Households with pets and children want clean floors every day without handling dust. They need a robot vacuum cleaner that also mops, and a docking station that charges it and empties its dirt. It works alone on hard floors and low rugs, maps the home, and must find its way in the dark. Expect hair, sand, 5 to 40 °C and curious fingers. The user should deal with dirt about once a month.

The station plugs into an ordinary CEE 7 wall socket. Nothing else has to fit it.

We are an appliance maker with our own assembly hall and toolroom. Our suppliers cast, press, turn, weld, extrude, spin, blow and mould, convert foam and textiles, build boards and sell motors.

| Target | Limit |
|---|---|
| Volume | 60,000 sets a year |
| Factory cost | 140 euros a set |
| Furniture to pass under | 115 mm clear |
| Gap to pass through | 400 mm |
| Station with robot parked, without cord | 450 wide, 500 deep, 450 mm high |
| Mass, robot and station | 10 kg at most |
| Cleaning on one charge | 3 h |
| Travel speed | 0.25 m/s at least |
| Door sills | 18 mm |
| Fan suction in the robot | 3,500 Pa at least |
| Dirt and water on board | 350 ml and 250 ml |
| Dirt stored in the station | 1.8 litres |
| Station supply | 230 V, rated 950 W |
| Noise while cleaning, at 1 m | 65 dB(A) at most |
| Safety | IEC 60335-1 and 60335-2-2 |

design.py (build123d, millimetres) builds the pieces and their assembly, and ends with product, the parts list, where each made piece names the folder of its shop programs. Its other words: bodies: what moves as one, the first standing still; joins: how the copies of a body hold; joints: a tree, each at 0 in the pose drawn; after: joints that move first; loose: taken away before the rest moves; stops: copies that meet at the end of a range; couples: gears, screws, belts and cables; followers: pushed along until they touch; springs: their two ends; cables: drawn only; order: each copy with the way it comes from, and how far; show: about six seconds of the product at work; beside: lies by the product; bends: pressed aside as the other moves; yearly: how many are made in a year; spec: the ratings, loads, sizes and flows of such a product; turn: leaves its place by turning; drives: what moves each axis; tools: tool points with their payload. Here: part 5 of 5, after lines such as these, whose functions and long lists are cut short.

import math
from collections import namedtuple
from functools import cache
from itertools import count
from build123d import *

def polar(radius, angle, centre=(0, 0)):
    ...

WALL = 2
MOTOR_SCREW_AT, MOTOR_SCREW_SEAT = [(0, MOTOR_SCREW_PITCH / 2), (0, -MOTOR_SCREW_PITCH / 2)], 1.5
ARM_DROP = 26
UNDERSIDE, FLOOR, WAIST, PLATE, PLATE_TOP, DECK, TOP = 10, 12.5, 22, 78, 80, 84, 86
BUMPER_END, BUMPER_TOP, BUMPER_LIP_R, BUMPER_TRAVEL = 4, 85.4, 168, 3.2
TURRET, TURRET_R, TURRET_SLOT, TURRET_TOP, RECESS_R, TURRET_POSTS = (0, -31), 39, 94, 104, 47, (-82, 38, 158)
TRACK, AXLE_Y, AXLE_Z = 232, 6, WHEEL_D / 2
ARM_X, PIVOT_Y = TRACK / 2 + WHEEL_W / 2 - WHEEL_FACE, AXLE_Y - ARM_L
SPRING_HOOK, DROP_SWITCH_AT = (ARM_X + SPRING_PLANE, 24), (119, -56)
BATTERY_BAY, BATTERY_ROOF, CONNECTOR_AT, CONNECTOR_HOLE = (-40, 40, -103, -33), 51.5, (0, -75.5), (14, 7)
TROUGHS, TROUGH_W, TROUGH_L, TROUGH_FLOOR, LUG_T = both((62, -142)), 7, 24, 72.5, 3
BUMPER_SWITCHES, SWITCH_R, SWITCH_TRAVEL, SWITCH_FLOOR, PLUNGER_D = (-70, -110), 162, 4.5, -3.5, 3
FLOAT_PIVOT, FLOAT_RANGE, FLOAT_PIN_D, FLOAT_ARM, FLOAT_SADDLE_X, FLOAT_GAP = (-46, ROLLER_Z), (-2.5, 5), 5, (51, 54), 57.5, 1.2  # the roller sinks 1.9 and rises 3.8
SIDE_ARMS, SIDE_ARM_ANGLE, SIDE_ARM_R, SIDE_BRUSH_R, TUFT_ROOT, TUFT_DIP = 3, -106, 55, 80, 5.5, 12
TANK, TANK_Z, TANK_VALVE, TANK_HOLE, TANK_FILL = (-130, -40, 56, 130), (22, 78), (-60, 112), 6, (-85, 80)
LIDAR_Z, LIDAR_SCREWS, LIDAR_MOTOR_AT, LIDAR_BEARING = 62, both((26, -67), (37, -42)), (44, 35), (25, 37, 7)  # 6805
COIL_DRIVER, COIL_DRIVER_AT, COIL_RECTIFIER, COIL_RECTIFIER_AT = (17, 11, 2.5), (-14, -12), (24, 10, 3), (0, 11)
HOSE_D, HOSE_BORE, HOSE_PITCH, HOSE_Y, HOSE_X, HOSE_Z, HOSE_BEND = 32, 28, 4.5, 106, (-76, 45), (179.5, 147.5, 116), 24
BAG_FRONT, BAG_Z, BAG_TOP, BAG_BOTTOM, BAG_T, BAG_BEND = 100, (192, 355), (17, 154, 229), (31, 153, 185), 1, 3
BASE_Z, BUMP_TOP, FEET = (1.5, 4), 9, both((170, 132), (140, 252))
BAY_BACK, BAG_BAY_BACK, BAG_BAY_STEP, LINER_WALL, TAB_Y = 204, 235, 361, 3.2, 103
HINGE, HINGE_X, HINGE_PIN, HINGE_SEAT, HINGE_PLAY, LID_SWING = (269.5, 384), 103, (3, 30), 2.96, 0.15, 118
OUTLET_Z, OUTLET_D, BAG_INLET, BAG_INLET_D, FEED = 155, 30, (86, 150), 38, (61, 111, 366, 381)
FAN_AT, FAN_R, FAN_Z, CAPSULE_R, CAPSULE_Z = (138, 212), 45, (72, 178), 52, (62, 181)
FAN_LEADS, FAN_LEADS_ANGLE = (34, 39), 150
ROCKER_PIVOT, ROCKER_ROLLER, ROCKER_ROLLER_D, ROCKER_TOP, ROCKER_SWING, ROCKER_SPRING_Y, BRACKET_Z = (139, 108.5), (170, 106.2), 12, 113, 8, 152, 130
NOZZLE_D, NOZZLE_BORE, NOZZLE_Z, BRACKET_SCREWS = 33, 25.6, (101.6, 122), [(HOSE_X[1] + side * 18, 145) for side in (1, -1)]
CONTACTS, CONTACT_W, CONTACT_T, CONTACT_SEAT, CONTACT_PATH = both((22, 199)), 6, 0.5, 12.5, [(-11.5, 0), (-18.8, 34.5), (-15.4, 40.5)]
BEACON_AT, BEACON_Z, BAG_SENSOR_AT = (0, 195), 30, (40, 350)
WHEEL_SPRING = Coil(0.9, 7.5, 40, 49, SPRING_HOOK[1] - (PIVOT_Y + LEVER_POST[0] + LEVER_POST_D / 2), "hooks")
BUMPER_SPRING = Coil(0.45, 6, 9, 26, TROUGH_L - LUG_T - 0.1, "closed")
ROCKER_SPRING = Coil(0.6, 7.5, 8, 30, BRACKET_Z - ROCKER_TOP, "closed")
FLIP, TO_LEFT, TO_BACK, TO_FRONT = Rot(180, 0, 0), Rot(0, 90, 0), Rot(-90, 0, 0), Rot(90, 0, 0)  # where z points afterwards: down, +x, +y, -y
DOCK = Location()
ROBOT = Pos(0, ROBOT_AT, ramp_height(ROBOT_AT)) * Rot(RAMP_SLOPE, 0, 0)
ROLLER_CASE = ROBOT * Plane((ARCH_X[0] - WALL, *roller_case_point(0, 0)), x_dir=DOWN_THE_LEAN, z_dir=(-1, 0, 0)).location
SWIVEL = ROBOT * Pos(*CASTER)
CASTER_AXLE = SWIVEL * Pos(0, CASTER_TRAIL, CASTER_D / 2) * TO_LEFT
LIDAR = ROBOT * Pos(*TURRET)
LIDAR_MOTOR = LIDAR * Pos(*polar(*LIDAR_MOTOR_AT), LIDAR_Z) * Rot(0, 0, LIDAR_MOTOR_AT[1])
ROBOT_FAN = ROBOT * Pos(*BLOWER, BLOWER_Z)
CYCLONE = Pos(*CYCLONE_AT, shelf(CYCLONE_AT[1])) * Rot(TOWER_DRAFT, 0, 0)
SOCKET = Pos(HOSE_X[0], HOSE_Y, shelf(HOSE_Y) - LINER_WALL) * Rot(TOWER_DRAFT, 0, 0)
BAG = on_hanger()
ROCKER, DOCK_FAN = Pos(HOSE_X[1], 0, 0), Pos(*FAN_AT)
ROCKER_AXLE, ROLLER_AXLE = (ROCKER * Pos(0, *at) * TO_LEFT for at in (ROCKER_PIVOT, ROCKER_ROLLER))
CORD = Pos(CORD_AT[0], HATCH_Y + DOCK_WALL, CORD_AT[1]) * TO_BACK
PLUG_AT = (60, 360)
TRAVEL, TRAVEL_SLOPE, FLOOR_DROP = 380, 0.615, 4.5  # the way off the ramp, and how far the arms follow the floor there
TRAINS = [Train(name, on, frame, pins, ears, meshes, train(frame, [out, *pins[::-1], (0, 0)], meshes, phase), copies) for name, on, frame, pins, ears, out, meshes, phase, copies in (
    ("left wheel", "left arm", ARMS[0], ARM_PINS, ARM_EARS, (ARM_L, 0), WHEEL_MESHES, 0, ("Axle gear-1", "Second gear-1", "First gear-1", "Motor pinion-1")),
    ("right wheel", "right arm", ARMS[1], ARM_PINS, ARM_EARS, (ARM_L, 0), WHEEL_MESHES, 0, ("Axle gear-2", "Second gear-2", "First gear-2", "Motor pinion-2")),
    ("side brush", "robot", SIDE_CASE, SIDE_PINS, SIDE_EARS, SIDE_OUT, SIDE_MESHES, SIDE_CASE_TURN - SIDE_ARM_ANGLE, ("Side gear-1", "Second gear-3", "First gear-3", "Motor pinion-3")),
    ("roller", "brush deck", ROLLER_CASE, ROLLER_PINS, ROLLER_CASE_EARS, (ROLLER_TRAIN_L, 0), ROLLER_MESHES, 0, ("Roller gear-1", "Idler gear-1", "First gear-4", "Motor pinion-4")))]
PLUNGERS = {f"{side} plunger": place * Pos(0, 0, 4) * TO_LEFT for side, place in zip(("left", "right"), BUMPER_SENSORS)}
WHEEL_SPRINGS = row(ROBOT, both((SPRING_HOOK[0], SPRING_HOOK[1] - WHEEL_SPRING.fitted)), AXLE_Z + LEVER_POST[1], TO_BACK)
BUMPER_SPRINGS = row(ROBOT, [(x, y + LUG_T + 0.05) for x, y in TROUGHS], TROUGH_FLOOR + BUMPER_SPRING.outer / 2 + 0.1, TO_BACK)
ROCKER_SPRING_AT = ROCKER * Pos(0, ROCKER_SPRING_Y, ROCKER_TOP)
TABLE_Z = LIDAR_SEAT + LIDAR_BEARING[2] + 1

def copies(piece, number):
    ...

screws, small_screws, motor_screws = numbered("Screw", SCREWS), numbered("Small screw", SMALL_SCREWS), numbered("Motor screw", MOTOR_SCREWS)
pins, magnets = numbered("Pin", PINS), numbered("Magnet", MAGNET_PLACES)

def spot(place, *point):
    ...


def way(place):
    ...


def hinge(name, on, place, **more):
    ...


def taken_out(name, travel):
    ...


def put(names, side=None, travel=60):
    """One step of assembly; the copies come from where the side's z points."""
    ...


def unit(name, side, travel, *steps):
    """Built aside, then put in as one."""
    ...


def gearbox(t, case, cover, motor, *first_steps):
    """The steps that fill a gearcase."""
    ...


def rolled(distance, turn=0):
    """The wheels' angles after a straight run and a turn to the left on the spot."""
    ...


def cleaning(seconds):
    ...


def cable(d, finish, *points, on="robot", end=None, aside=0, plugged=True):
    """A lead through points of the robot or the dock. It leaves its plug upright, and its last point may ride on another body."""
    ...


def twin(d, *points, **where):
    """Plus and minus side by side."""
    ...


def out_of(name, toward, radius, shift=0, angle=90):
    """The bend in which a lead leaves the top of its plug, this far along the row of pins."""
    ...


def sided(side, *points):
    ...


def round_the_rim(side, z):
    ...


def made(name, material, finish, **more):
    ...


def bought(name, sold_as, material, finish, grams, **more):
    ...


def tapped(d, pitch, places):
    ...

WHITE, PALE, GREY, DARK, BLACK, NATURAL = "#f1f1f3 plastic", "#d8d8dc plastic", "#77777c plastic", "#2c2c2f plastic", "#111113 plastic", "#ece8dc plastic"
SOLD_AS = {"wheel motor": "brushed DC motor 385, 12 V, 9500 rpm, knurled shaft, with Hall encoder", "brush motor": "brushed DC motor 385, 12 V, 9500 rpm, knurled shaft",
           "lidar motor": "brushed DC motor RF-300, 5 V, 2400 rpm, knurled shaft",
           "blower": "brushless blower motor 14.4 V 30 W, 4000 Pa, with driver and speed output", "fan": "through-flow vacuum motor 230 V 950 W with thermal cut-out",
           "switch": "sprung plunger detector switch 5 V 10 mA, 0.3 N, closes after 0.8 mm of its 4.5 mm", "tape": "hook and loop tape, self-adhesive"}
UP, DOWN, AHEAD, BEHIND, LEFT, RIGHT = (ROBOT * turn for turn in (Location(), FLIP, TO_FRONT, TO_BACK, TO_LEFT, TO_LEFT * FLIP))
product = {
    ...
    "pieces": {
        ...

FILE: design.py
        **{key: entry for name in ("Wheel spring", "Bumper spring", "Rocker spring") for key, entry in made(name, "stainless steel 304", "stainless steel").items()},
        **{key: entry for name in ("Bin seal", "Filter gasket", "Blower gasket", "Muffler", "Battery pad", "Inlet gasket", "Outlet gasket", "Cup seal", "Fan seal", "Capsule filter", "Exhaust filter", "Bag seal", "Nozzle gasket")
           for key, entry in made(name, "foam", "dark grey foam").items()},
        # The motor screws are ordered with a locking patch, which their standard's name can't say
        "Screw": {"bought": "TAPPING 2.9x9.5"}, "Small screw": {"bought": "TAPPING 2.2x6.5"}, "Motor screw": {"bought": "ISO7045 M2.5x4"}, "Lidar motor screw": {"bought": "ISO7045 M2x4"},
        **{key: entry for name, size, grams in (("Hinge pin", "3 x 30", 1.7), ("Roller pin", "2 x 16", 0.4), ("Rocker pin", "3 x 20", 1.1), ("Caster pin", "3 x 36", 2))
           for key, entry in bought(name, f"axle pin {size}, knurled at one end", "stainless steel 303", "stainless steel", grams).items()},
        "Pin": {"bought": "ISO2338 2x16"}, "Caster clip": {"bought": "DIN6799 4"}, "Magnet": {"bought": "MAGNET 6x3"}, "Foot": {"bought": "FOOT 10x3"},
        "Wheel bearing inner": {"bought": "BEARING 688"}, "Wheel bearing outer": {"bought": "BEARING 688"}, "Lidar bearing inner": {"bought": "BEARING 6805"}, "Lidar bearing outer": {"bought": "BEARING 6805"},
        "Roller bearing inner": {"bought": "BEARING 6801"}, "Roller bearing outer": {"bought": "BEARING 6801"},
        **bought("Wheel motor", SOLD_AS["wheel motor"], "steel", "zinc steel", 76, threads=tapped(2.5, 0.45, MOTOR_SCREW_AT)), **bought("Wheel motor shaft", SOLD_AS["wheel motor"], "steel", "steel", 4),
        **bought("Brush motor", SOLD_AS["brush motor"], "steel", "zinc steel", 73.4, threads=tapped(2.5, 0.45, MOTOR_SCREW_AT)), **bought("Brush motor shaft", SOLD_AS["brush motor"], "steel", "steel", 1.6),
        **bought("Lidar motor", SOLD_AS["lidar motor"], "steel", "zinc steel", 21.1, threads=tapped(2, 0.4, [(0, 8.5), (0, -8.5)])), **bought("Lidar motor shaft", SOLD_AS["lidar motor"], "steel", "steel", 0.5),
        **bought("Blower", SOLD_AS["blower"], "PBT-GF30", BLACK, 105), **bought("Blower rotor", SOLD_AS["blower"], "PBT-GF30", BLACK, 40),
        **bought("Dock fan", SOLD_AS["fan"], "steel", "zinc steel", 680), **bought("Dock fan rotor", SOLD_AS["fan"], "steel", "aluminium", 300),
        **bought("Battery", "lithium-ion pack 4S2P 18650, 14.4 V 5.2 Ah, with protection board, fuse and thermistor", "PVC", "#2a5db0 plastic", 390),
        **bought("Battery connector", "snap-in battery connector with 3 sprung contacts, 7 A", "PA6", BLACK, 1.5),
        **bought("Power supply", "open frame power supply 230 V to 24 V, 1.25 A, 30 W", "FR4", "green", 68),
        **bought("Strain relief", "snap-in nylon strain relief for a 6 mm cord", "PA6", BLACK, 1), **bought("Mains plug", "mains plug CEE 7/17, 16 A 250 V, moulded on its cord", "PVC", WHITE, 38),
        **bought("Hose", "corrugated vacuum hose 32 x 28, clear PVC", "PVC", "#6c6c74 clear", 28, flexible=True),
        **bought("Pump", "diaphragm water pump 12 V 1 W, 40 ml/min", "PP", WHITE, 22), **bought("Tank valve", "tank check valve with hose barb 2.7", "PA6", WHITE, 1.5),
        **bought("Tank outlet", "silicone grommet with slit valve, grooved for a 6 mm hole in a 1.6 mm wall, opens at 2 kPa", "silicone", "#8c8c90 rubber", 0.3),
        **bought("Feed tube", "silicone tube 4 x 2.5, 60 long", "silicone", "clear", 0.5, flexible=True), **bought("Drip tube", "silicone tube 4 x 2.5, 35 long", "silicone", "clear", 0.3, flexible=True),
        **bought("HEPA filter", "pleated HEPA filter 84 x 53 x 11, 240 cm2, with mesh screen, in a flanged rubber frame", "rubber", "white", 12),
        **bought("Bristle tuft", "tuft of nylon bristles 0.2 x 30", "PA6", "#9a9a9e plastic", 0.1, flexible=True),
        **bought("Hook tape", SOLD_AS["tape"], "fabric", "white fabric", 4), **bought("Loop tape", SOLD_AS["tape"], "fabric", "white fabric", 3),
        **bought("Lidar belt", "round drive belt 1.5 mm, endless, 195 long, polyurethane", "rubber", "black rubber", 0.4, flexible=True),
        **bought("Ranging head", "laser triangulation head 5 V 1 W, class 1, with optical data link", "PC", BLACK, 24),
        **bought("Sending coil", "wireless power coil 20 x 9, 5 V, with optical data receiver", "copper", "copper", 5), **bought("Receiving coil", "wireless power receiver coil 20 x 9", "copper", "copper", 2),
        **bought("Coil driver", "wireless power transmitter module 17 x 11, 5 V 0.5 A in, resonant driver for a 20 mm coil", "FR4", "green", 0.8),
        **bought("Coil rectifier", "wireless power receiver module 24 x 10, rectifier and regulator, 5 V 0.3 A out", "FR4", "green", 1.2),
        **bought("Speed sensor", "slotted optical speed sensor 3.3 V, 2 mm gap", "PC", BLACK, 0.3), **bought("Bag sensor", "reflective optical presence sensor 3.3 V", "FR4", BLACK, 0.3),
        **bought("Camera", "obstacle camera module with line lasers, 5 V 1 W, serial output", "PC", BLACK, 18), **bought("Cliff sensor", "infrared cliff sensor 3.3 V", "PC", BLACK, 1.5),
        **bought("Wall sensor", "infrared distance sensor 3.3 V", "PC", BLACK, 1), **bought("Dock receiver", "infrared receiver module 38 kHz, 3.3 V", "PC", BLACK, 1),
        **bought("Drop sensor", "infrared proximity sensor 3.3 V, 10 mm", "PC", BLACK, 1), **bought("Bumper sensor", SOLD_AS["switch"], "PC", BLACK, 0.9), **bought("Bumper plunger", SOLD_AS["switch"], "acetal (POM)", WHITE, 0.1),
        **bought("Beacon", "infrared beacon module 3.3 V", "PC", BLACK, 1), **bought("Speaker", "voice loudspeaker 28 mm, 8 ohm 1 W", "steel", BLACK, 5)},
    # Rear lid, bin, tank, mop, guard, roller and the cup's lid and separator come off by hand, but are listed with what carries them
    "bodies": {
        "dock": ["Dock base-1"],
        "dock lid": ["Dock lid-1"],
        "dock fan": ["Dock fan rotor-1"],
        "rocker": ["Rocker-1", "Nozzle gasket-1", "Roller pin-1"],
        "rocker roller": ["Rocker roller-1"],
        "cyclone": ["Cyclone cup-1", "Inlet hood-1", "Cyclone cone-1", "Lower flange-1", "Shroud-1", "Upper flange-1", "Cup lid-1", "Cup seal-1", *magnets["Cyclone cup-1"]],
        "bag door": ["Bag door-1", "Door gasket-1"],
        "bag": ["Dust bag-1", *copies("Bag side", 2), "Bag top-1", "Bag flap-1", "Bag plate-1", "Bag collar-1", "Collar membrane-1", "Bag hanger-1"],
        "robot": [*(f"{name}-1" for name in (
            "Base pan", "Top frame", "Front deck", "Rear lid", "Turret cap", "Button pad", "Battery door", "Battery", "Battery pad", "Battery connector", "Main board", "Left wheel housing", "Right wheel housing",
            "Brush motor", "Side gearcase", "Side gear cover", "Throat gasket", "Dust bin", "Bin lid", "Bin seal", "Inlet flap", "Port flap",
            "HEPA filter", "Filter gasket", "Fan duct", "Blower gasket", "Blower", "Muffler", "Water tank", "Tank lid", "Tank plug", "Tank outlet", "Tank valve", "Pump", "Feed tube", "Drip tube", "Mop plate", "Hook tape", "Loop tape", "Mop pad",
            "Lidar base", "Lidar bearing inner", "Sending coil", "Coil driver", "Speed sensor", "Lidar motor", "Lidar belt", "Camera", "Wall sensor", "Speaker")),
            *(copy for name in ("Bumper spring", "Wheel spring", "Pivot cap", "Lidar motor screw", "Dock receiver", "Drop sensor", "Bumper sensor", "Charge pad") for copy in copies(name, 2)),
            *copies("Cliff sensor", 4), *(copy for key in ("Top frame-1", "Rear lid-1", "Base pan-1", "Mop plate-1") for copy in magnets[key]),
            *pins["side brush"], *motor_screws["side brush"], *small_screws["side brush"],
            *(copy for key in ("wheel housings", "pivot caps", "side case", "main board", "lidar", "camera", "duct", "blower", "pump", "top frame", "battery door") for copy in screws[key]),
            *(copy for key in ("cliff sensors", "side sensors", "bumper sensors", "turret", "deck") for copy in small_screws[key])],
        "bumper": ["Bumper-1", "Sensor window-1"],
        **{name: [copy] for name, copy in zip(PLUNGERS, copies("Bumper plunger", 2))},
        "brush deck": ["Brush housing-1", "Roller guard-1", "Guard blade-1", "Bearing cap-1", "Roller gearcase-1", "Roller gear cover-1", "Roller bearing outer-1", "Brush motor-2",
                       *pins["roller"], *motor_screws["roller"], *small_screws["roller"], *screws["roller case"]],
        **{t.on: [arm, f"Arm cover-{k}", f"Wheel motor-{k}", f"Wheel bearing outer-{k}", *pins[t.name], *motor_screws[t.name], *small_screws[t.name]]
           for k, t, arm in zip((1, 2), TRAINS, ("Left wheel arm-1", "Right wheel arm-1"))},
        **{t.name: [t.copies[0], f"Wheel hub-{k}", f"Tyre-{k}", f"Wheel bearing inner-{k}", *screws[t.name]] for k, t in zip((1, 2), TRAINS)},
        "side brush": ["Side gear-1", "Side brush-1", *copies("Bristle tuft", SIDE_ARMS), *small_screws["brush hub"]],
        "roller": ["Roller gear-1", "Roller bearing inner-1", "Roller tube-1", "Roller vanes-1", "Roller drive plug-1", "Roller idle plug-1", "Felt washer-1"],
        **{f"{t.name} second gear": [t.copies[1]] for t in TRAINS},
        **{f"{t.name} first gear": [t.copies[2]] for t in TRAINS},
        **{f"{t.name} motor": [t.copies[3], shaft] for t, shaft in zip(TRAINS, copies("Wheel motor shaft", 2) + copies("Brush motor shaft", 2))},
        "caster": ["Caster fork-1", "Caster stem-1", "Caster clip-1", "Caster pin-1"],
        "caster wheel": ["Caster wheel-1"],
        "lidar": ["Lidar rotor-1", "Lidar hood-1", "Ranging head-1", "Lidar bearing outer-1", "Receiving coil-1", "Coil rectifier-1", *small_screws["ranging head"]],
        "lidar motor": ["Lidar motor shaft-1", "Lidar pulley-1"],
        "blower": ["Blower rotor-1"]},
    "joins": [
        *([f"{a}-1", f"{b}-1", kind] for a, b, kind in (
            ("Top deck", "Tower shell", "weld"), ("Crossover duct", "Bay liner", "weld"), ("Bag holder", "Bay liner", "weld"), ("Hose socket", "Bay liner", "weld"), ("Hose", "Hose socket", "glue"),
            ("Inlet gasket", "Hose socket", "glue"), ("Outlet gasket", "Bay liner", "glue"), ("Bag sensor", "Bay liner", "glue"), ("Filter grid", "Bay liner", "weld"),
            ("Motor filter", "Filter grid", "rests"), ("Motor filter", "Bay liner", "rests"), ("Capsule filter", "Fan capsule", "press"), ("Ramp", "Dock base", "rests"),
            ("Exhaust filter", "Back plate", "glue"), ("Strain relief", "Back plate", "snap"), ("Fan mount", "Fan capsule", "press"), ("Dock fan", "Fan mount", "press"), ("Fan collar", "Dock fan", "press"), ("Fan seal", "Dock fan", "glue"),
            ("Rocker pin", "Rocker bracket", "press"), ("Roller pin", "Rocker", "press"), ("Nozzle gasket", "Rocker", "glue"), ("Bag seal", "Bag holder", "glue"), ("Door gasket", "Bag door", "glue"),
            ("Inlet hood", "Cyclone cup", "weld"), ("Cyclone cone", "Lower flange", "weld"), ("Upper flange", "Lower flange", "weld"), ("Upper flange", "Cyclone cup", "rests"), ("Cup lid", "Cyclone cup", "rests"),
            ("Bag top", "Dust bag", "weld"), ("Bag flap", "Bag top", "glue"), ("Bag plate", "Bag top", "glue"), ("Bag collar", "Dust bag", "glue"), ("Collar membrane", "Bag collar", "glue"), ("Bag hanger", "Bag top", "glue"), ("Cup seal", "Cup lid", "glue"), ("Battery", "Battery door", "rests"),
            ("Sensor window", "Bumper", "glue"), ("Battery pad", "Base pan", "glue"), ("Speaker", "Base pan", "glue"), ("Tank valve", "Base pan", "glue"), ("Roller guard", "Brush housing", "snap"),
            ("Guard blade", "Roller guard", "glue"), ("Battery connector", "Base pan", "snap"), ("Tank outlet", "Water tank", "press"),
            ("Caster stem", "Caster fork", "press"), ("Caster pin", "Caster fork", "press"),
            ("Roller vanes", "Roller tube", "press"), ("Roller drive plug", "Roller tube", "glue"), ("Roller idle plug", "Roller tube", "glue"), ("Felt washer", "Roller idle plug", "glue"),
            ("Roller bearing outer", "Roller gearcase", "press"), ("Roller gear", "Roller bearing inner", "press"),
            ("Throat gasket", "Base pan", "glue"), ("Bin lid", "Dust bin", "snap"), ("Bin seal", "Bin lid", "glue"), ("Inlet flap", "Dust bin", "glue"), ("Port flap", "Bin lid", "glue"), ("HEPA filter", "Dust bin", "press"),
            ("Dust bin", "Base pan", "rests"), ("Filter gasket", "Fan duct", "glue"), ("Blower gasket", "Fan duct", "glue"), ("Muffler", "Blower", "glue"),
            ("Feed tube", "Tank valve", "press"), ("Feed tube", "Pump", "press"), ("Drip tube", "Pump", "press"),
            ("Tank lid", "Water tank", "weld"), ("Tank plug", "Tank lid", "press"), ("Water tank", "Base pan", "rests"), ("Hook tape", "Mop plate", "glue"), ("Loop tape", "Mop pad", "sew"),
            ("Lidar bearing inner", "Lidar base", "press"), ("Lidar bearing outer", "Lidar rotor", "press"), ("Lidar hood", "Lidar rotor", "glue"), ("Sending coil", "Lidar base", "glue"),
            ("Coil driver", "Lidar base", "glue"), ("Coil rectifier", "Lidar rotor", "glue"),
            ("Receiving coil", "Lidar rotor", "glue"), ("Speed sensor", "Lidar base", "glue"), ("Lidar pulley", "Lidar motor shaft", "press"))),
        *([copy, "Dock base-1", "glue"] for copy in copies("Foot", len(FEET))),
        *([copy, "Dust bag-1", "weld"] for copy in copies("Bag side", 2)),
        *([copy, "Top deck-1", "press"] for copy in copies("Hinge pin", 2)),
        *([copy, case, "press"] for key, case in zip(pins, ("Left wheel arm-1", "Right wheel arm-1", "Side gearcase-1", "Roller gearcase-1")) for copy in pins[key]),
        *([t.copies[3], shaft, "press"] for t, shaft in zip(TRAINS, copies("Wheel motor shaft", 2) + copies("Brush motor shaft", 2))),
        *([f"Wheel bearing outer-{k}", arm, "press"] for k, arm in ((1, "Left wheel arm-1"), (2, "Right wheel arm-1"))),
        *([f"Tyre-{k}", f"Wheel hub-{k}", "overmould"] for k in (1, 2)),
        *(["Side brush-1", tuft, "overmould"] for tuft in copies("Bristle tuft", SIDE_ARMS)),
        *([copy, holder, "glue"] for holder in magnets for copy in magnets[holder]),
        *([a, b, "magnet"] for one, other in (("Rear lid-1", "Top frame-1"), ("Mop plate-1", "Base pan-1")) for a, b in zip(magnets[one], magnets[other]))],
    "joints": [
        # The robot steers freely on its two wheels and rides down the ramp's slope
        {"name": "travel", "type": "turn-slide", "on": "dock", "moves": "robot", "at": spot(ROBOT, 0, AXLE_Y, AXLE_Z), "axis": way(Rot(90 + TRAVEL_SLOPE, 0, 0)), "about": [0, 0, 1], "loose": True,
         "range": {"slide": [0, TRAVEL], "turn": [-180, 180]}, "after": {"travel.slide": TRAVEL}},
        *(hinge(t.on, "robot", ROBOT * Pos(side * ARM_X, PIVOT_Y, AXLE_Z) * TO_LEFT * FLIP, range=[0, ARM_DROP], lifted=True) for t, side in zip(TRAINS, (1, -1))),
        *(hinge(t.name + stage, t.on, place * (FLIP if t.on == "right arm" else Location())) for t in TRAINS for stage, place in zip(("", " second gear", " first gear", " motor"), t.gears)),
        hinge("brush deck", "robot", ROBOT * Pos(0, *FLOAT_PIVOT) * TO_LEFT, range=list(FLOAT_RANGE)),
        hinge("caster", "robot", SWIVEL), hinge("caster wheel", "caster", CASTER_AXLE),
        hinge("lidar", "robot", LIDAR), hinge("lidar motor", "robot", LIDAR_MOTOR), hinge("blower", "robot", ROBOT_FAN),
        # Struck on one side the bumper also yaws and shifts sideways, so that its two switches tell left from right
        {"name": "bumper", "type": "slide", "on": "robot", "moves": "bumper", "at": spot(ROBOT, 0, TROUGHS[0][1], PLATE), "axis": way(BEHIND), "range": [0, BUMPER_TRAVEL]},
        *({"name": name, "type": "slide", "on": "robot", "moves": name, "at": spot(place), "axis": way(place * FLIP), "range": [0, SWITCH_TRAVEL]} for name, place in PLUNGERS.items()),
        hinge("rocker", "dock", ROCKER_AXLE * FLIP, range=[0, ROCKER_SWING]), hinge("rocker roller", "rocker", ROLLER_AXLE), hinge("dock fan", "dock", DOCK_FAN),
        hinge("dock lid", "dock", Pos(0, *HINGE) * TO_LEFT * FLIP, range=[0, LID_SWING], holds_by="hand"),
        taken_out("cyclone", 130), taken_out("bag door", 170), {**taken_out("bag", 150), "after": {"bag door": 170}}],
    "couples": [
        *({"follows": t.name + stage, "drive": t.name + before, "ratio": -driven.count / driver.count, "between": [t.copies[k + 1], t.copies[k]]}
          for t in TRAINS for k, (before, stage, (driven, driver)) in enumerate(zip(("", " second gear", " first gear"), (" second gear", " first gear", " motor"), t.meshes))),
        {"follows": "lidar motor", "drive": "lidar", "between": ["Lidar pulley-1", "Lidar rotor-1"], "belt": "Lidar belt-1"}],
    "stops": [
        *({"joint": f"{side.lower()} arm", "at": at, "between": [f"{side} wheel arm-1", f"{side} wheel housing-1"]} for side in ("Left", "Right") for at in (0, ARM_DROP)),
        *({"joint": "brush deck", "at": at, "between": ["Brush housing-1", other]} for at, other in zip(FLOAT_RANGE, ("Base pan-1", "Top frame-1"))),
        {"joint": "bumper", "at": BUMPER_TRAVEL, "between": ["Bumper-1", "Top frame-1"]},
        {"joint": "rocker", "at": ROCKER_SWING, "between": ["Rocker-1", "Garage-1"]}, {"joint": "dock lid", "at": LID_SWING, "between": ["Dock lid-1", "Tower shell-1"]}],
    "followers": [{"joint": "rocker", "between": ["Rocker roller-1", "Rear lid-1"], "toward": 1}, {"joint": "brush deck", "between": ["Roller guard-1", "Ramp-1"], "toward": -1},
                  *({"joint": name, "between": [copy, "Bumper-1"], "toward": -1} for name, copy in zip(PLUNGERS, copies("Bumper plunger", 2)))],
    # The hose and the throat's boot are bonded at both ends, and bend as the rocker and the brush deck swing
    "bends": [["Hose-1", "Rocker-1"], ["Nozzle gasket-1", "Rear lid-1"], ["Throat gasket-1", "Brush housing-1"],
              *([copy, "Ramp-1"] for copy in ("Roller vanes-1", *copies("Bristle tuft", SIDE_ARMS)))],
    "springs": [
        *({"copy": f"Wheel spring-{k + 1}", "from": [t.on, spot(place)], "to": ["robot", spot(place, 0, 0, WHEEL_SPRING.fitted)]} for k, (t, place) in enumerate(zip(TRAINS, WHEEL_SPRINGS))),
        *({"copy": f"Bumper spring-{k + 1}", "from": ["bumper", spot(place)], "to": ["robot", spot(place, 0, 0, BUMPER_SPRING.fitted)]} for k, place in enumerate(BUMPER_SPRINGS)),
        {"copy": "Rocker spring-1", "from": ["rocker", spot(ROCKER_SPRING_AT)], "to": ["dock", spot(ROCKER_SPRING_AT, 0, 0, ROCKER_SPRING.fitted)]}],
    # Rails of the robot: 14.4 V, 6 A from the pack through the main board's fuse and the motors' switch; 5 V, 2 A from its step-down, which pack or dock feeds; 3.3 V, 0.8 A from its regulator.
    # The charge pads take 20 V, 1 A from the dock to the board's charger (16.8 V, 1 A): plus is at +x on both robot and dock. Each pole of the pack has two leads of 3 A.
    # Each wheel motor has a DRV8870 bridge (limited to 2.1 A) and sends two Hall signals back on a four-core lead; the side brush has a third (limited to 0.85 A, and measured).
    # Roller (1.5 A, measured) and pump (0.1 A) hang on 14.4 V, and the lidar's motor (0.1 A) on 5 V, each behind a low-side MOSFET. The blower (2.1 A) has its own driver, with PWM in and speed out.
    # Lidar and camera take 5 V behind a switch, and report to the Linux module; cliff, bumper, drop, wall and dock sensors take 3.3 V and reach the controller's inputs by the two sensor plugs.
    # The lidar's 5 V crosses to its rotor through a driver module, the two coils and a rectifier module (0.33 A in, 0.2 A out).
    # There are no brakes: the bridges short the motors. The power button or a dropped wheel opens the motors' switch; held down, the button turns the step-down off too.
    # Rails of the dock: 230 V behind a T6.3 A fuse in the live core, for the fan (4.1 A, by relay) and the power supply; 24 V, 1.25 A from that; 20 V, 1.2 A for the contacts;
    # 3.3 V, 45 mA for controller, beacon and bag sensor. The dock is double insulated, and its fan runs only with a bag in.
    # The cores to an infrared sensor or an encoder, and the blower's two signal cores, are drawn as one lead, and the 1.5 m mains cord is drawn short
    "cables": [
        *(cable(1.6, colour, *out_of("battery", 90, 4.8, 2.5 * k, 180), (2.5 * k, -74.9, 63), (2.5 * k, CONNECTOR_AT[1], BATTERY_ROOF + WALL + 2.5))
          for k, colour in enumerate(("red", "red", "yellow", "black", "black"), -2)),
        *(cable(d, colour, *out_of(f"{name} wheel", 90 - side * aslant, 3 * d + 0.5, shift), *sided(side, *points), end=f"{name} arm") for name, side in (("left", 1), ("right", -1))
          for d, colour, shift, aslant, points in (
              (1.6, "red", -5, 45, [(60, -84, 74), (58, -73, 70), (57, -58, 55), (58, -42, 43), (69, -36, 37), (78, -39, 35), (84.7, -43.3, 35)]),
              (1.6, "black", -3, 30, [(58, -83, 75.5), (56, -74, 70), (55, -66, 56), (58, -62, 42), (68, -62, 36), (78, -62.3, 35), (84.7, -62.3, 35)]),
              (1.8, "grey", 2, 0, [(54, -76, 73), (56, -66, 65), (63, -60, 57), (73, -58, 50), (79, -55, 46.5), (83.7, -52.8, 44.5)]))),
        *(cable(1.6, colour, *out_of("roller", 90, 5, shift), (shift - 42, -68, 74), (shift - 43, -52, 70), (shift - 44, -33, 67), (shift - 45, -14, 55), *points, end="brush deck")
          for colour, shift, points in (("red", -1.25, [(-43, 4, 52), (-39, 17, 50), (-40, 24.5, 47.3)]), ("black", 1.25, [(-40, 6, 56), (-39, 24, 63), (-40, 38, 60.8)]))),
        cable(1.4, "red", *out_of("side brush", 180, 4.5, 1), (-64, -100.5, 74.2), (-68, -94, 74), (-69, -87.5, 73.5)),
        cable(1.4, "black", *out_of("side brush", 180, 4.5, -1), (-68, -102, 74.2), (-81, -91, 74), (-85.5, -78, 73.5)),
        *twin(1.6, *out_of("blower", 90, 5, -2.5), (42.5, -68, 74), (49, -55, 70.5), (55, -40, 69.5), (68, 0, 69), (82.6, 34, 68), (88, 55, 67), (99, 73, 62)),
        cable(1.4, "grey", *out_of("blower", 90, 5, 2.5), (46.5, -68, 73.5), (52, -55, 69.5), (58, -40, 68), (70, 0, 66.5), (83, 34, 65), (91, 55, 64), (103, 70.5, 62)),
        *twin(1.2, *out_of("pump", 90, 4, -1), (20, -72, 73.5), (27, -66, 73), (39, -49, 72), (52, -20, 73), (70, 10, 73), (82.6, 34, 73), (83, 70, 72), (83, 106, 66), (81, 126, 54), (66, 133, 44), (50, 140, 36), (34, 145, 31), (22, 146, 29)),
        cable(1.6, "red", *out_of("charge", 0, 5, -1.25), *round_the_rim(1, 74), (42, 153, 41), (28, 156, 33), (22, 161.5, 26.6)),
        cable(1.6, "black", *out_of("charge", 0, 5, 1.25), *round_the_rim(1, 72), (40, 156, 41), (0, 162, 38), (-15, 161, 32), (-22, 161.5, 26.6)),
        *(cable(d, colour, *out_of(f"{name} sensors", 90 - side * aslant, 4.5, 2 * pin - 9), *sided(side, *points)) for name, side in (("left", 1), ("right", -1))
          for d, colour, pin, aslant, points in (
              (1, "black", 2, 180, [(52.5, -136, 70), (52, -143, 65), (52, -149, 52), (53, -153, 34)]),
              (1, "white", 5, 215, [(50, -128, 73.5), (50.5, -137, 69.5), (54.5, -143, 64), (56.5, -148, 52), (57.8, -151.3, 34)]),
              (1.4, "grey", 3, 165, [(56, -132, 70.5), (60, -136, 66), (66, -137, 58), (69, -135, 40), (69, -135, 22.5)]),
              (1.4, "grey", 4, 20, [(59, -112.5, 73.5), (72, -112, 70), (102, -106, 56), (123, -90, 38), (126, -84, 22.5)]),
              (1.4, "grey", 6, 60, [(63, -110.5, 74), (72, -109, 72), (100, -97, 67), (116, -76, 66), (DROP_SWITCH_AT[0], DROP_SWITCH_AT[1] - 5, 65)]),
              (1.4, "grey", 7, 60, [(63, -108.5, 74), *round_the_rim(1, 70), (52, 159, 39), (47, 161, 34)]))),
        cable(1.4, "grey", *out_of("right sensors", 180, 4.5, 7), (-75, -108, 69), (-102, -97, 68), (-140, -74, 68), (-155, -35, 60), (-159, -13, 42), (-160, -8, 34)),
        cable(2, "black", *out_of("camera", -45, 6), (-16.5, -146.5, 73), (-13, -152, 68)),
        *twin(1, *out_of("speaker", -30, 4), (46, -145, 69), (55, -144, 58), (62, -134, 47), (80, -110, 28), (86, -102, 17.5)),
        *(lead for shift, points in ((-1, [(-12.5, -56, 55.5), (-14, -48.5, 56), (-14.5, -45, LIDAR_Z - COIL_DRIVER[2])]), (-5, [(12, -40, 57), (22, -23, 56), (28.2, -15.2, 55)]))
          for lead in twin(1.1, *out_of("lidar", 90, 3.9, shift, 135), (shift - 17.2, -74.2, 68), (shift - 15.5, -73.5, 61), (-11 + shift / 2, -65 + shift / 2, 57), *points)),
        *twin(1, (-8.5, -44, LIDAR_Z - COIL_DRIVER[2]), (-5, -41, 56.5), (-1, -36, 58), (0, -33.5, 64), plugged=False),
        cable(1, "white", *out_of("lidar", 90, 3.9, 4, 135), (-13.2, -74.2, 68), (-12, -73.5, 61.5), (-7.5, -66, 59), (-1, -46, 59), (2, -35, 58.5), (2.4, -31.5, 64)),
        cable(1, "grey", *out_of("lidar", 60, 4, 6), (-5.5, -71, 68), (-2, -65, 64.9), (0, -57.5, 64.7)),
        *(cable(1, colour, *sided(side, *((x, TURRET[1] + y, TABLE_Z + z) for x, y, z in points)), on="lidar", plugged=False) for colour, side in (("red", 1), ("black", -1))
          for points in ([(4.2, -1, -1), (2.8, 0, 1.5), (2.5, 3, 4), (2.5, 7, 4.4)], [(2.5, 15, 4), (2.5, 18, 5), (2.5, 19.2, 8), (2.5, 18, 11), (2.5, 14, 12)])),
        # Dock
        cable(6, "white", (PLUG_AT[0] - 48, PLUG_AT[1], 18.25), (-15, 362, 14), (-55, 366, 5), (-92, 352, 5), (-93, 322, 24), (-77, 298, 46), spot(CORD, 0, 0, 12), spot(CORD), spot(CORD, 0, 0, -11), on="dock", plugged=False),
        *(cable(2.4, colour, *out_of("mains", -120, 8, shift), (shift / 2 - 61, 241, 44), (shift / 2 - 72, 247, 49), spot(CORD, shift / 3, 0, -11), on="dock") for colour, shift in (("brown", -4), ("blue", 4))),
        *(cable(2, colour, *out_of("supply in", 210, 7, shift), (-50, 232 + shift, 42), (-100, 230 + shift, 46), (-153, 226 + shift, 42), (-158.5, 222 + shift, 25.5), on="dock") for colour, shift in (("brown", -4), ("blue", 4))),
        *(cable(2.4, colour, *out_of("fan", -10, 8, shift), (30, 251 - shift, 40), (80, 240 - shift, 42),
                *((*polar(r + out, FAN_LEADS_ANGLE + on, FAN_AT), z) for out, on, z in ((0, 0, CAPSULE_Z[0] - 8), (0, 0, CAPSULE_Z[0] + 2), (0, 0, FAN_Z[0]), (1, 12, FAN_Z[0] + 14), (0, 20, FAN_Z[0] + 22))), on="dock")
          for colour, shift, r in zip(("blue", "brown"), (-4, 4), FAN_LEADS[::-1])),
        *twin(1.8, *out_of("supply out", 160, 7), (-66, 217, 35), (-82, 220, 36), (-91.5, 222, 25.5), on="dock"),
        cable(1.4, "red", *out_of("contacts", -10, 6, -1), (-2, 208.5, 30), (8, 207, 26), (14, 203.5, 18), (CONTACTS[0][0] - 2.5, 202, 13.2), on="dock"),
        cable(1.4, "black", *out_of("contacts", 200, 6, 1), (-36, 205, 24), (-34, 202, 16), (CONTACTS[1][0] - 2.5, 202, 13.2), on="dock"),
        cable(1.4, "grey", *out_of("beacon", 90, 5, 0, 45), (3, 214, 35), (3, 207, 43), (1, 197.5, 38), on="dock"),
        cable(1.4, "grey", *out_of("bag", 80, 12, 0, 45), (26, 230, 60), (34, 246, 150), (39, 248, 300), (40, 246, 340), (BAG_SENSOR_AT[0], BAG_BAY_BACK + LINER_WALL + 1, BAG_SENSOR_AT[1]), on="dock")],
    "drives": [
        *({"joint": t.name, "by": [f"Wheel motor-{k}", f"Wheel motor shaft-{k}"], "rated": 0.3, "peak": 1, "speed": 490} for k, t in zip((1, 2), TRAINS)),
        {"joint": "side brush", "by": ["Brush motor-1", "Brush motor shaft-1"], "rated": 0.1, "peak": 0.4, "speed": 1080},
        {"joint": "roller", "by": ["Brush motor-2", "Brush motor shaft-2"], "rated": 0.05, "peak": 0.2, "speed": 6300},
        {"joint": "lidar", "by": ["Lidar motor-1", "Lidar motor shaft-1"], "rated": 0.002, "peak": 0.008, "speed": 1800},
        {"joint": "blower", "by": ["Blower-1", "Blower rotor-1"], "rated": 0.012, "peak": 0.02, "speed": 108000},
        {"joint": "dock fan", "by": ["Dock fan-1", "Dock fan rotor-1"], "rated": 0.15, "peak": 0.3, "speed": 210000}],
    "tools": [{"on": "Base pan-1", "at": spot(ROBOT, sum(TANK[:2]) / 2, sum(TANK[2:]) / 2, sum(TANK_Z) / 2), "payload_kg": 0.4}],  # water and dirt, both taken at the tank
    "beside": ["Mains plug-1"],
    "order": [
        # Dock
        put("Dock base-1"), put(copies("Foot", len(FEET)), FLIP, 10), put("Ramp-1", DOCK, 20),

        put(["Dock board-1", "Power supply-1", "Beacon-1", *copies("Dock contact", 2)], DOCK), put(screws["dock boards"], DOCK), put(small_screws["dock"], DOCK),
        put("Fan capsule-1", DOCK), put(screws["capsule"], DOCK, 130), put(["Capsule filter-1", "Fan mount-1"], DOCK, 130),
        *unit("fan", DOCK, 130, put(["Dock fan-1", "Dock fan rotor-1"]), put(["Fan collar-1", "Fan seal-1"], DOCK, 30)),
        *unit("core", DOCK, 200,
              put("Garage-1"), put("Fascia-1", TO_FRONT, 60),
              *unit("coupling", FLIP, 130, put("Rocker-1"), put("Rocker roller-1", DOCK, 20), put("Roller pin-1", TO_LEFT, 20), put("Nozzle gasket-1", FLIP, 10)),
              put("Rocker spring-1", DOCK, 30), put("Rocker bracket-1", DOCK, 40), put("Rocker pin-1", TO_LEFT, 30), put(screws["bracket"], DOCK, 20),
              *unit("liner", DOCK, 60, put("Bay liner-1"), put(["Crossover duct-1", "Bag sensor-1"], TO_BACK), put(["Outlet gasket-1", *magnets["Bay liner-1"]], TO_FRONT, 130), put("Filter grid-1", CYCLONE * TO_FRONT, 160),
                    *unit("holder", TO_FRONT, 130, put("Bag holder-1"), put("Bag seal-1", BAG * FLIP, 15)),
                    *unit("socket", SOCKET * FLIP, 30, put("Hose socket-1"), put("Inlet gasket-1", SOCKET, 10))),
              put("Hose-1", TO_FRONT, 60), put(screws["fascia and liner"], TO_BACK, 20)),
        put(screws["garage"], FLIP, 20),
        *unit("shell", DOCK, 400, put("Tower shell-1"), put("Top deck-1", DOCK, 30), put("Dock lid-1", DOCK, 30), put("Hinge pin-1", TO_LEFT * FLIP, 40), put("Hinge pin-2", TO_LEFT, 40)),
        put(screws["shell"], FLIP, 20),
        *unit("back", TO_BACK, 80, put("Back plate-1"), put("Exhaust filter-1", TO_FRONT), put("Strain relief-1", TO_BACK, 20)), put(screws["back plate"], TO_BACK, 80),
        put("Mains plug-1", DOCK),
        put("Motor filter-1", CYCLONE * TO_FRONT, 160),
        *unit("bag", BAG * TO_FRONT, 150, put("Dust bag-1"), put(copies("Bag side", 2), BAG, 170), *unit("bag top", BAG, 20, put("Bag top-1"), put("Bag flap-1", BAG * FLIP, 10)),
              put(["Bag plate-1", "Bag hanger-1"], BAG), put("Collar membrane-1", BAG * TO_FRONT), put("Bag collar-1", BAG * TO_FRONT)),
        *unit("bag door", TO_FRONT, 20, put("Bag door-1"), put("Door gasket-1", TO_BACK, 20)),
        *unit("cyclone", CYCLONE * TO_FRONT, 130, put("Cyclone cup-1"), put(magnets["Cyclone cup-1"], CYCLONE * TO_BACK, 10), put("Inlet hood-1", CYCLONE, 190),
              *unit("separator", CYCLONE, 170, put("Lower flange-1"), put("Cyclone cone-1", CYCLONE * FLIP), put("Shroud-1", CYCLONE), put("Upper flange-1", CYCLONE)),
              *unit("cup lid", CYCLONE, 20, put("Cup lid-1"), put("Cup seal-1", CYCLONE * FLIP, 10))),
        # Robot
        *unit("robot", AHEAD, 400,
              put("Base pan-1"), put([*magnets["Base pan-1"], "Battery pad-1", "Battery connector-1"], DOWN),
              *unit("caster", DOWN, 50, put("Caster fork-1"), put("Caster stem-1", DOWN), put("Caster wheel-1", DOWN, 30), put("Caster pin-1", LEFT)), put("Caster clip-1", RIGHT, 12),
              put([*copies("Cliff sensor", 4), "Speaker-1", "Tank valve-1", "Pump-1", "Camera-1"], UP, 80), put([*small_screws["cliff sensors"], *screws["pump"], *screws["camera"]], UP, 80),
              put(["Feed tube-1", "Drip tube-1"], UP, 30),
              *(step for k, t, arm in zip((1, 2), TRAINS, ("Left wheel arm-1", "Right wheel arm-1")) for step in unit(
                  f"{t.name} module", UP, 90, *gearbox(t, arm, f"Arm cover-{k}", [f"Wheel motor-{k}", f"Wheel motor shaft-{k}"]),
                  put([f"Wheel bearing outer-{k}", f"Wheel bearing inner-{k}"], t.frame * FLIP, 20),
                  *unit(t.name, t.frame * FLIP, 30, put(f"Wheel hub-{k}"), put(f"Tyre-{k}", t.frame, 30)), put(screws[t.name], t.frame * FLIP, 20))),
              *unit("brush module", UP, 80, put("Brush housing-1"), put("Throat gasket-1", BEHIND, 10),
                    *unit("roller gearbox", ROLLER_CASE, 70, *gearbox(TRAINS[3], "Roller gearcase-1", "Roller gear cover-1", ["Brush motor-2", "Brush motor shaft-2"],
                                                                      put(["Roller bearing outer-1", "Roller bearing inner-1"], ROLLER_CASE, 20))), put(screws["roller case"], LEFT, 20)),
              put(copies("Pivot cap", 2), UP), put(screws["pivot caps"], UP),
              put(["Left wheel housing-1", "Right wheel housing-1"], UP), put(screws["wheel housings"], UP), put(copies("Wheel spring", 2), UP, 20),
              *unit("side gearbox", UP, 80, *gearbox(TRAINS[2], "Side gearcase-1", "Side gear cover-1", ["Brush motor-1", "Brush motor shaft-1"])), put(screws["side case"], UP),
              *unit("duct", UP, 80, put("Fan duct-1"), put("Filter gasket-1", RIGHT, 10), put("Blower gasket-1", UP)), put(screws["duct"], UP, 70),
              *unit("blower", UP, 60, put(["Blower-1", "Blower rotor-1"]), put("Muffler-1", LEFT, 10)), put(screws["blower"], UP),
              put(["Wall sensor-1", *copies("Dock receiver", 2), *copies("Drop sensor", 2), *copies("Charge pad", 2), "Main board-1"], UP), put([*small_screws["side sensors"], *screws["main board"]], UP),
              *(put([f"Bumper sensor-{k}", f"Bumper plunger-{k}"], UP) for k in (1, 2)), put(small_screws["bumper sensors"], UP),
              *unit("lidar", UP, 40, put("Lidar base-1"), put(["Sending coil-1", "Speed sensor-1"], UP, 20), put("Coil driver-1", DOWN, 20),
                    put(["Lidar motor-1", "Lidar motor shaft-1"], DOWN, 20), put(copies("Lidar motor screw", 2), UP, 20), put("Lidar pulley-1", UP, 20),
                    put(["Lidar bearing inner-1", "Lidar bearing outer-1"], UP, 20),
                    *unit("lidar rotor", UP, 20, put("Lidar rotor-1"), put("Receiving coil-1", DOWN, 20), put("Coil rectifier-1", UP, 20), put("Ranging head-1", UP, 20), put(small_screws["ranging head"], UP, 20), put("Lidar hood-1", UP, 40)),
                    put("Lidar belt-1", UP, 40)),
              put(screws["lidar"], UP, 40),
              *unit("top", UP, 90, put("Top frame-1"), put([*magnets["Top frame-1"], *copies("Bumper spring", 2), "Button pad-1", "Turret cap-1"], UP, 30), put(small_screws["turret"], UP, 30),
                    *unit("bumper", UP, 70, put("Bumper-1"), put("Sensor window-1", BEHIND, 20)), put("Front deck-1", UP, 30), put(small_screws["deck"], DOWN)),
              put(screws["top frame"], DOWN, 70),
              put("Battery-1", DOWN), put("Battery door-1", DOWN, 10), put(screws["battery door"], DOWN, 15),
              {"group": "roller", "steps": [put("Roller tube-1"), put("Roller vanes-1", LEFT, 160), put("Roller drive plug-1", RIGHT, 15), put("Roller idle plug-1", LEFT, 15),
                                            put("Felt washer-1", LEFT, 15), put("Bearing cap-1", LEFT, 15)]},
              {"put": ["@roller"], "path": [[6.7, 0, 0], [50 * v for v in way(DOWN)]]},
              *unit("guard", DOWN, 30, put("Roller guard-1"), put("Guard blade-1", BEHIND, 10)),
              *unit("side brush", DOWN, 20, put(copies("Bristle tuft", SIDE_ARMS)), put("Side brush-1", UP, 20)), put(small_screws["brush hub"], DOWN, 15),
              *unit("mop", DOWN, 20, put("Mop plate-1"), put(magnets["Mop plate-1"], UP, 10), put(["Hook tape-1", "Loop tape-1"], DOWN, 10), put("Mop pad-1", DOWN, 10)),
              *unit("bin", UP, 90, put("Dust bin-1"), put("Inlet flap-1", UP, 70), put("HEPA filter-1", LEFT, 20),
                    *unit("bin lid", UP, 60, put("Bin lid-1"), put("Bin seal-1", DOWN, 60), put("Port flap-1", UP, 10))),
              *unit("tank", UP, 90, put("Water tank-1"), put("Tank outlet-1", DOWN, 10), put("Tank lid-1", UP, 20), put("Tank plug-1", UP, 10)),
              *unit("rear lid", UP, 30, put("Rear lid-1"), put(magnets["Rear lid-1"], DOWN, 10)))],
    "show": [
        {"move": {"dock fan": 1440, "lidar": 360}, "seconds": 0.8},
        {"move": {"travel.slide": TRAVEL, "left arm": FLOOR_DROP, "right arm": FLOOR_DROP, **rolled(TRAVEL), **cleaning(1.8)}, "seconds": 1.8},
        {"move": {"bumper": BUMPER_TRAVEL, **cleaning(2.1)}, "seconds": 0.3},
        {"move": {"bumper": 0, "travel.turn": 90, "caster": 90, **rolled(TRAVEL, 90), **cleaning(3)}, "seconds": 0.9},
        {"move": {"travel.turn": 0, "caster": -90, **rolled(TRAVEL), **cleaning(3.9)}, "seconds": 0.9},
        {"move": {"travel.slide": 0, "left arm": 0, "right arm": 0, "caster": -180, **rolled(0), **cleaning(5.5)}, "seconds": 1.6}],
    # The mass is an estimate: 3200 for the robot and 5300 for the dock
    "spec": {"grams": 8500, "volts": 230, "watts": 950, "run_hours": 3,
             "flows": [{"of": "air", "in": [HOSE_X[1], HOSE_Y, NOZZLE_Z[0] + 2], "out": [*BAG_INLET, BAG_Z[1] + 9], "bore": 12}]},
}
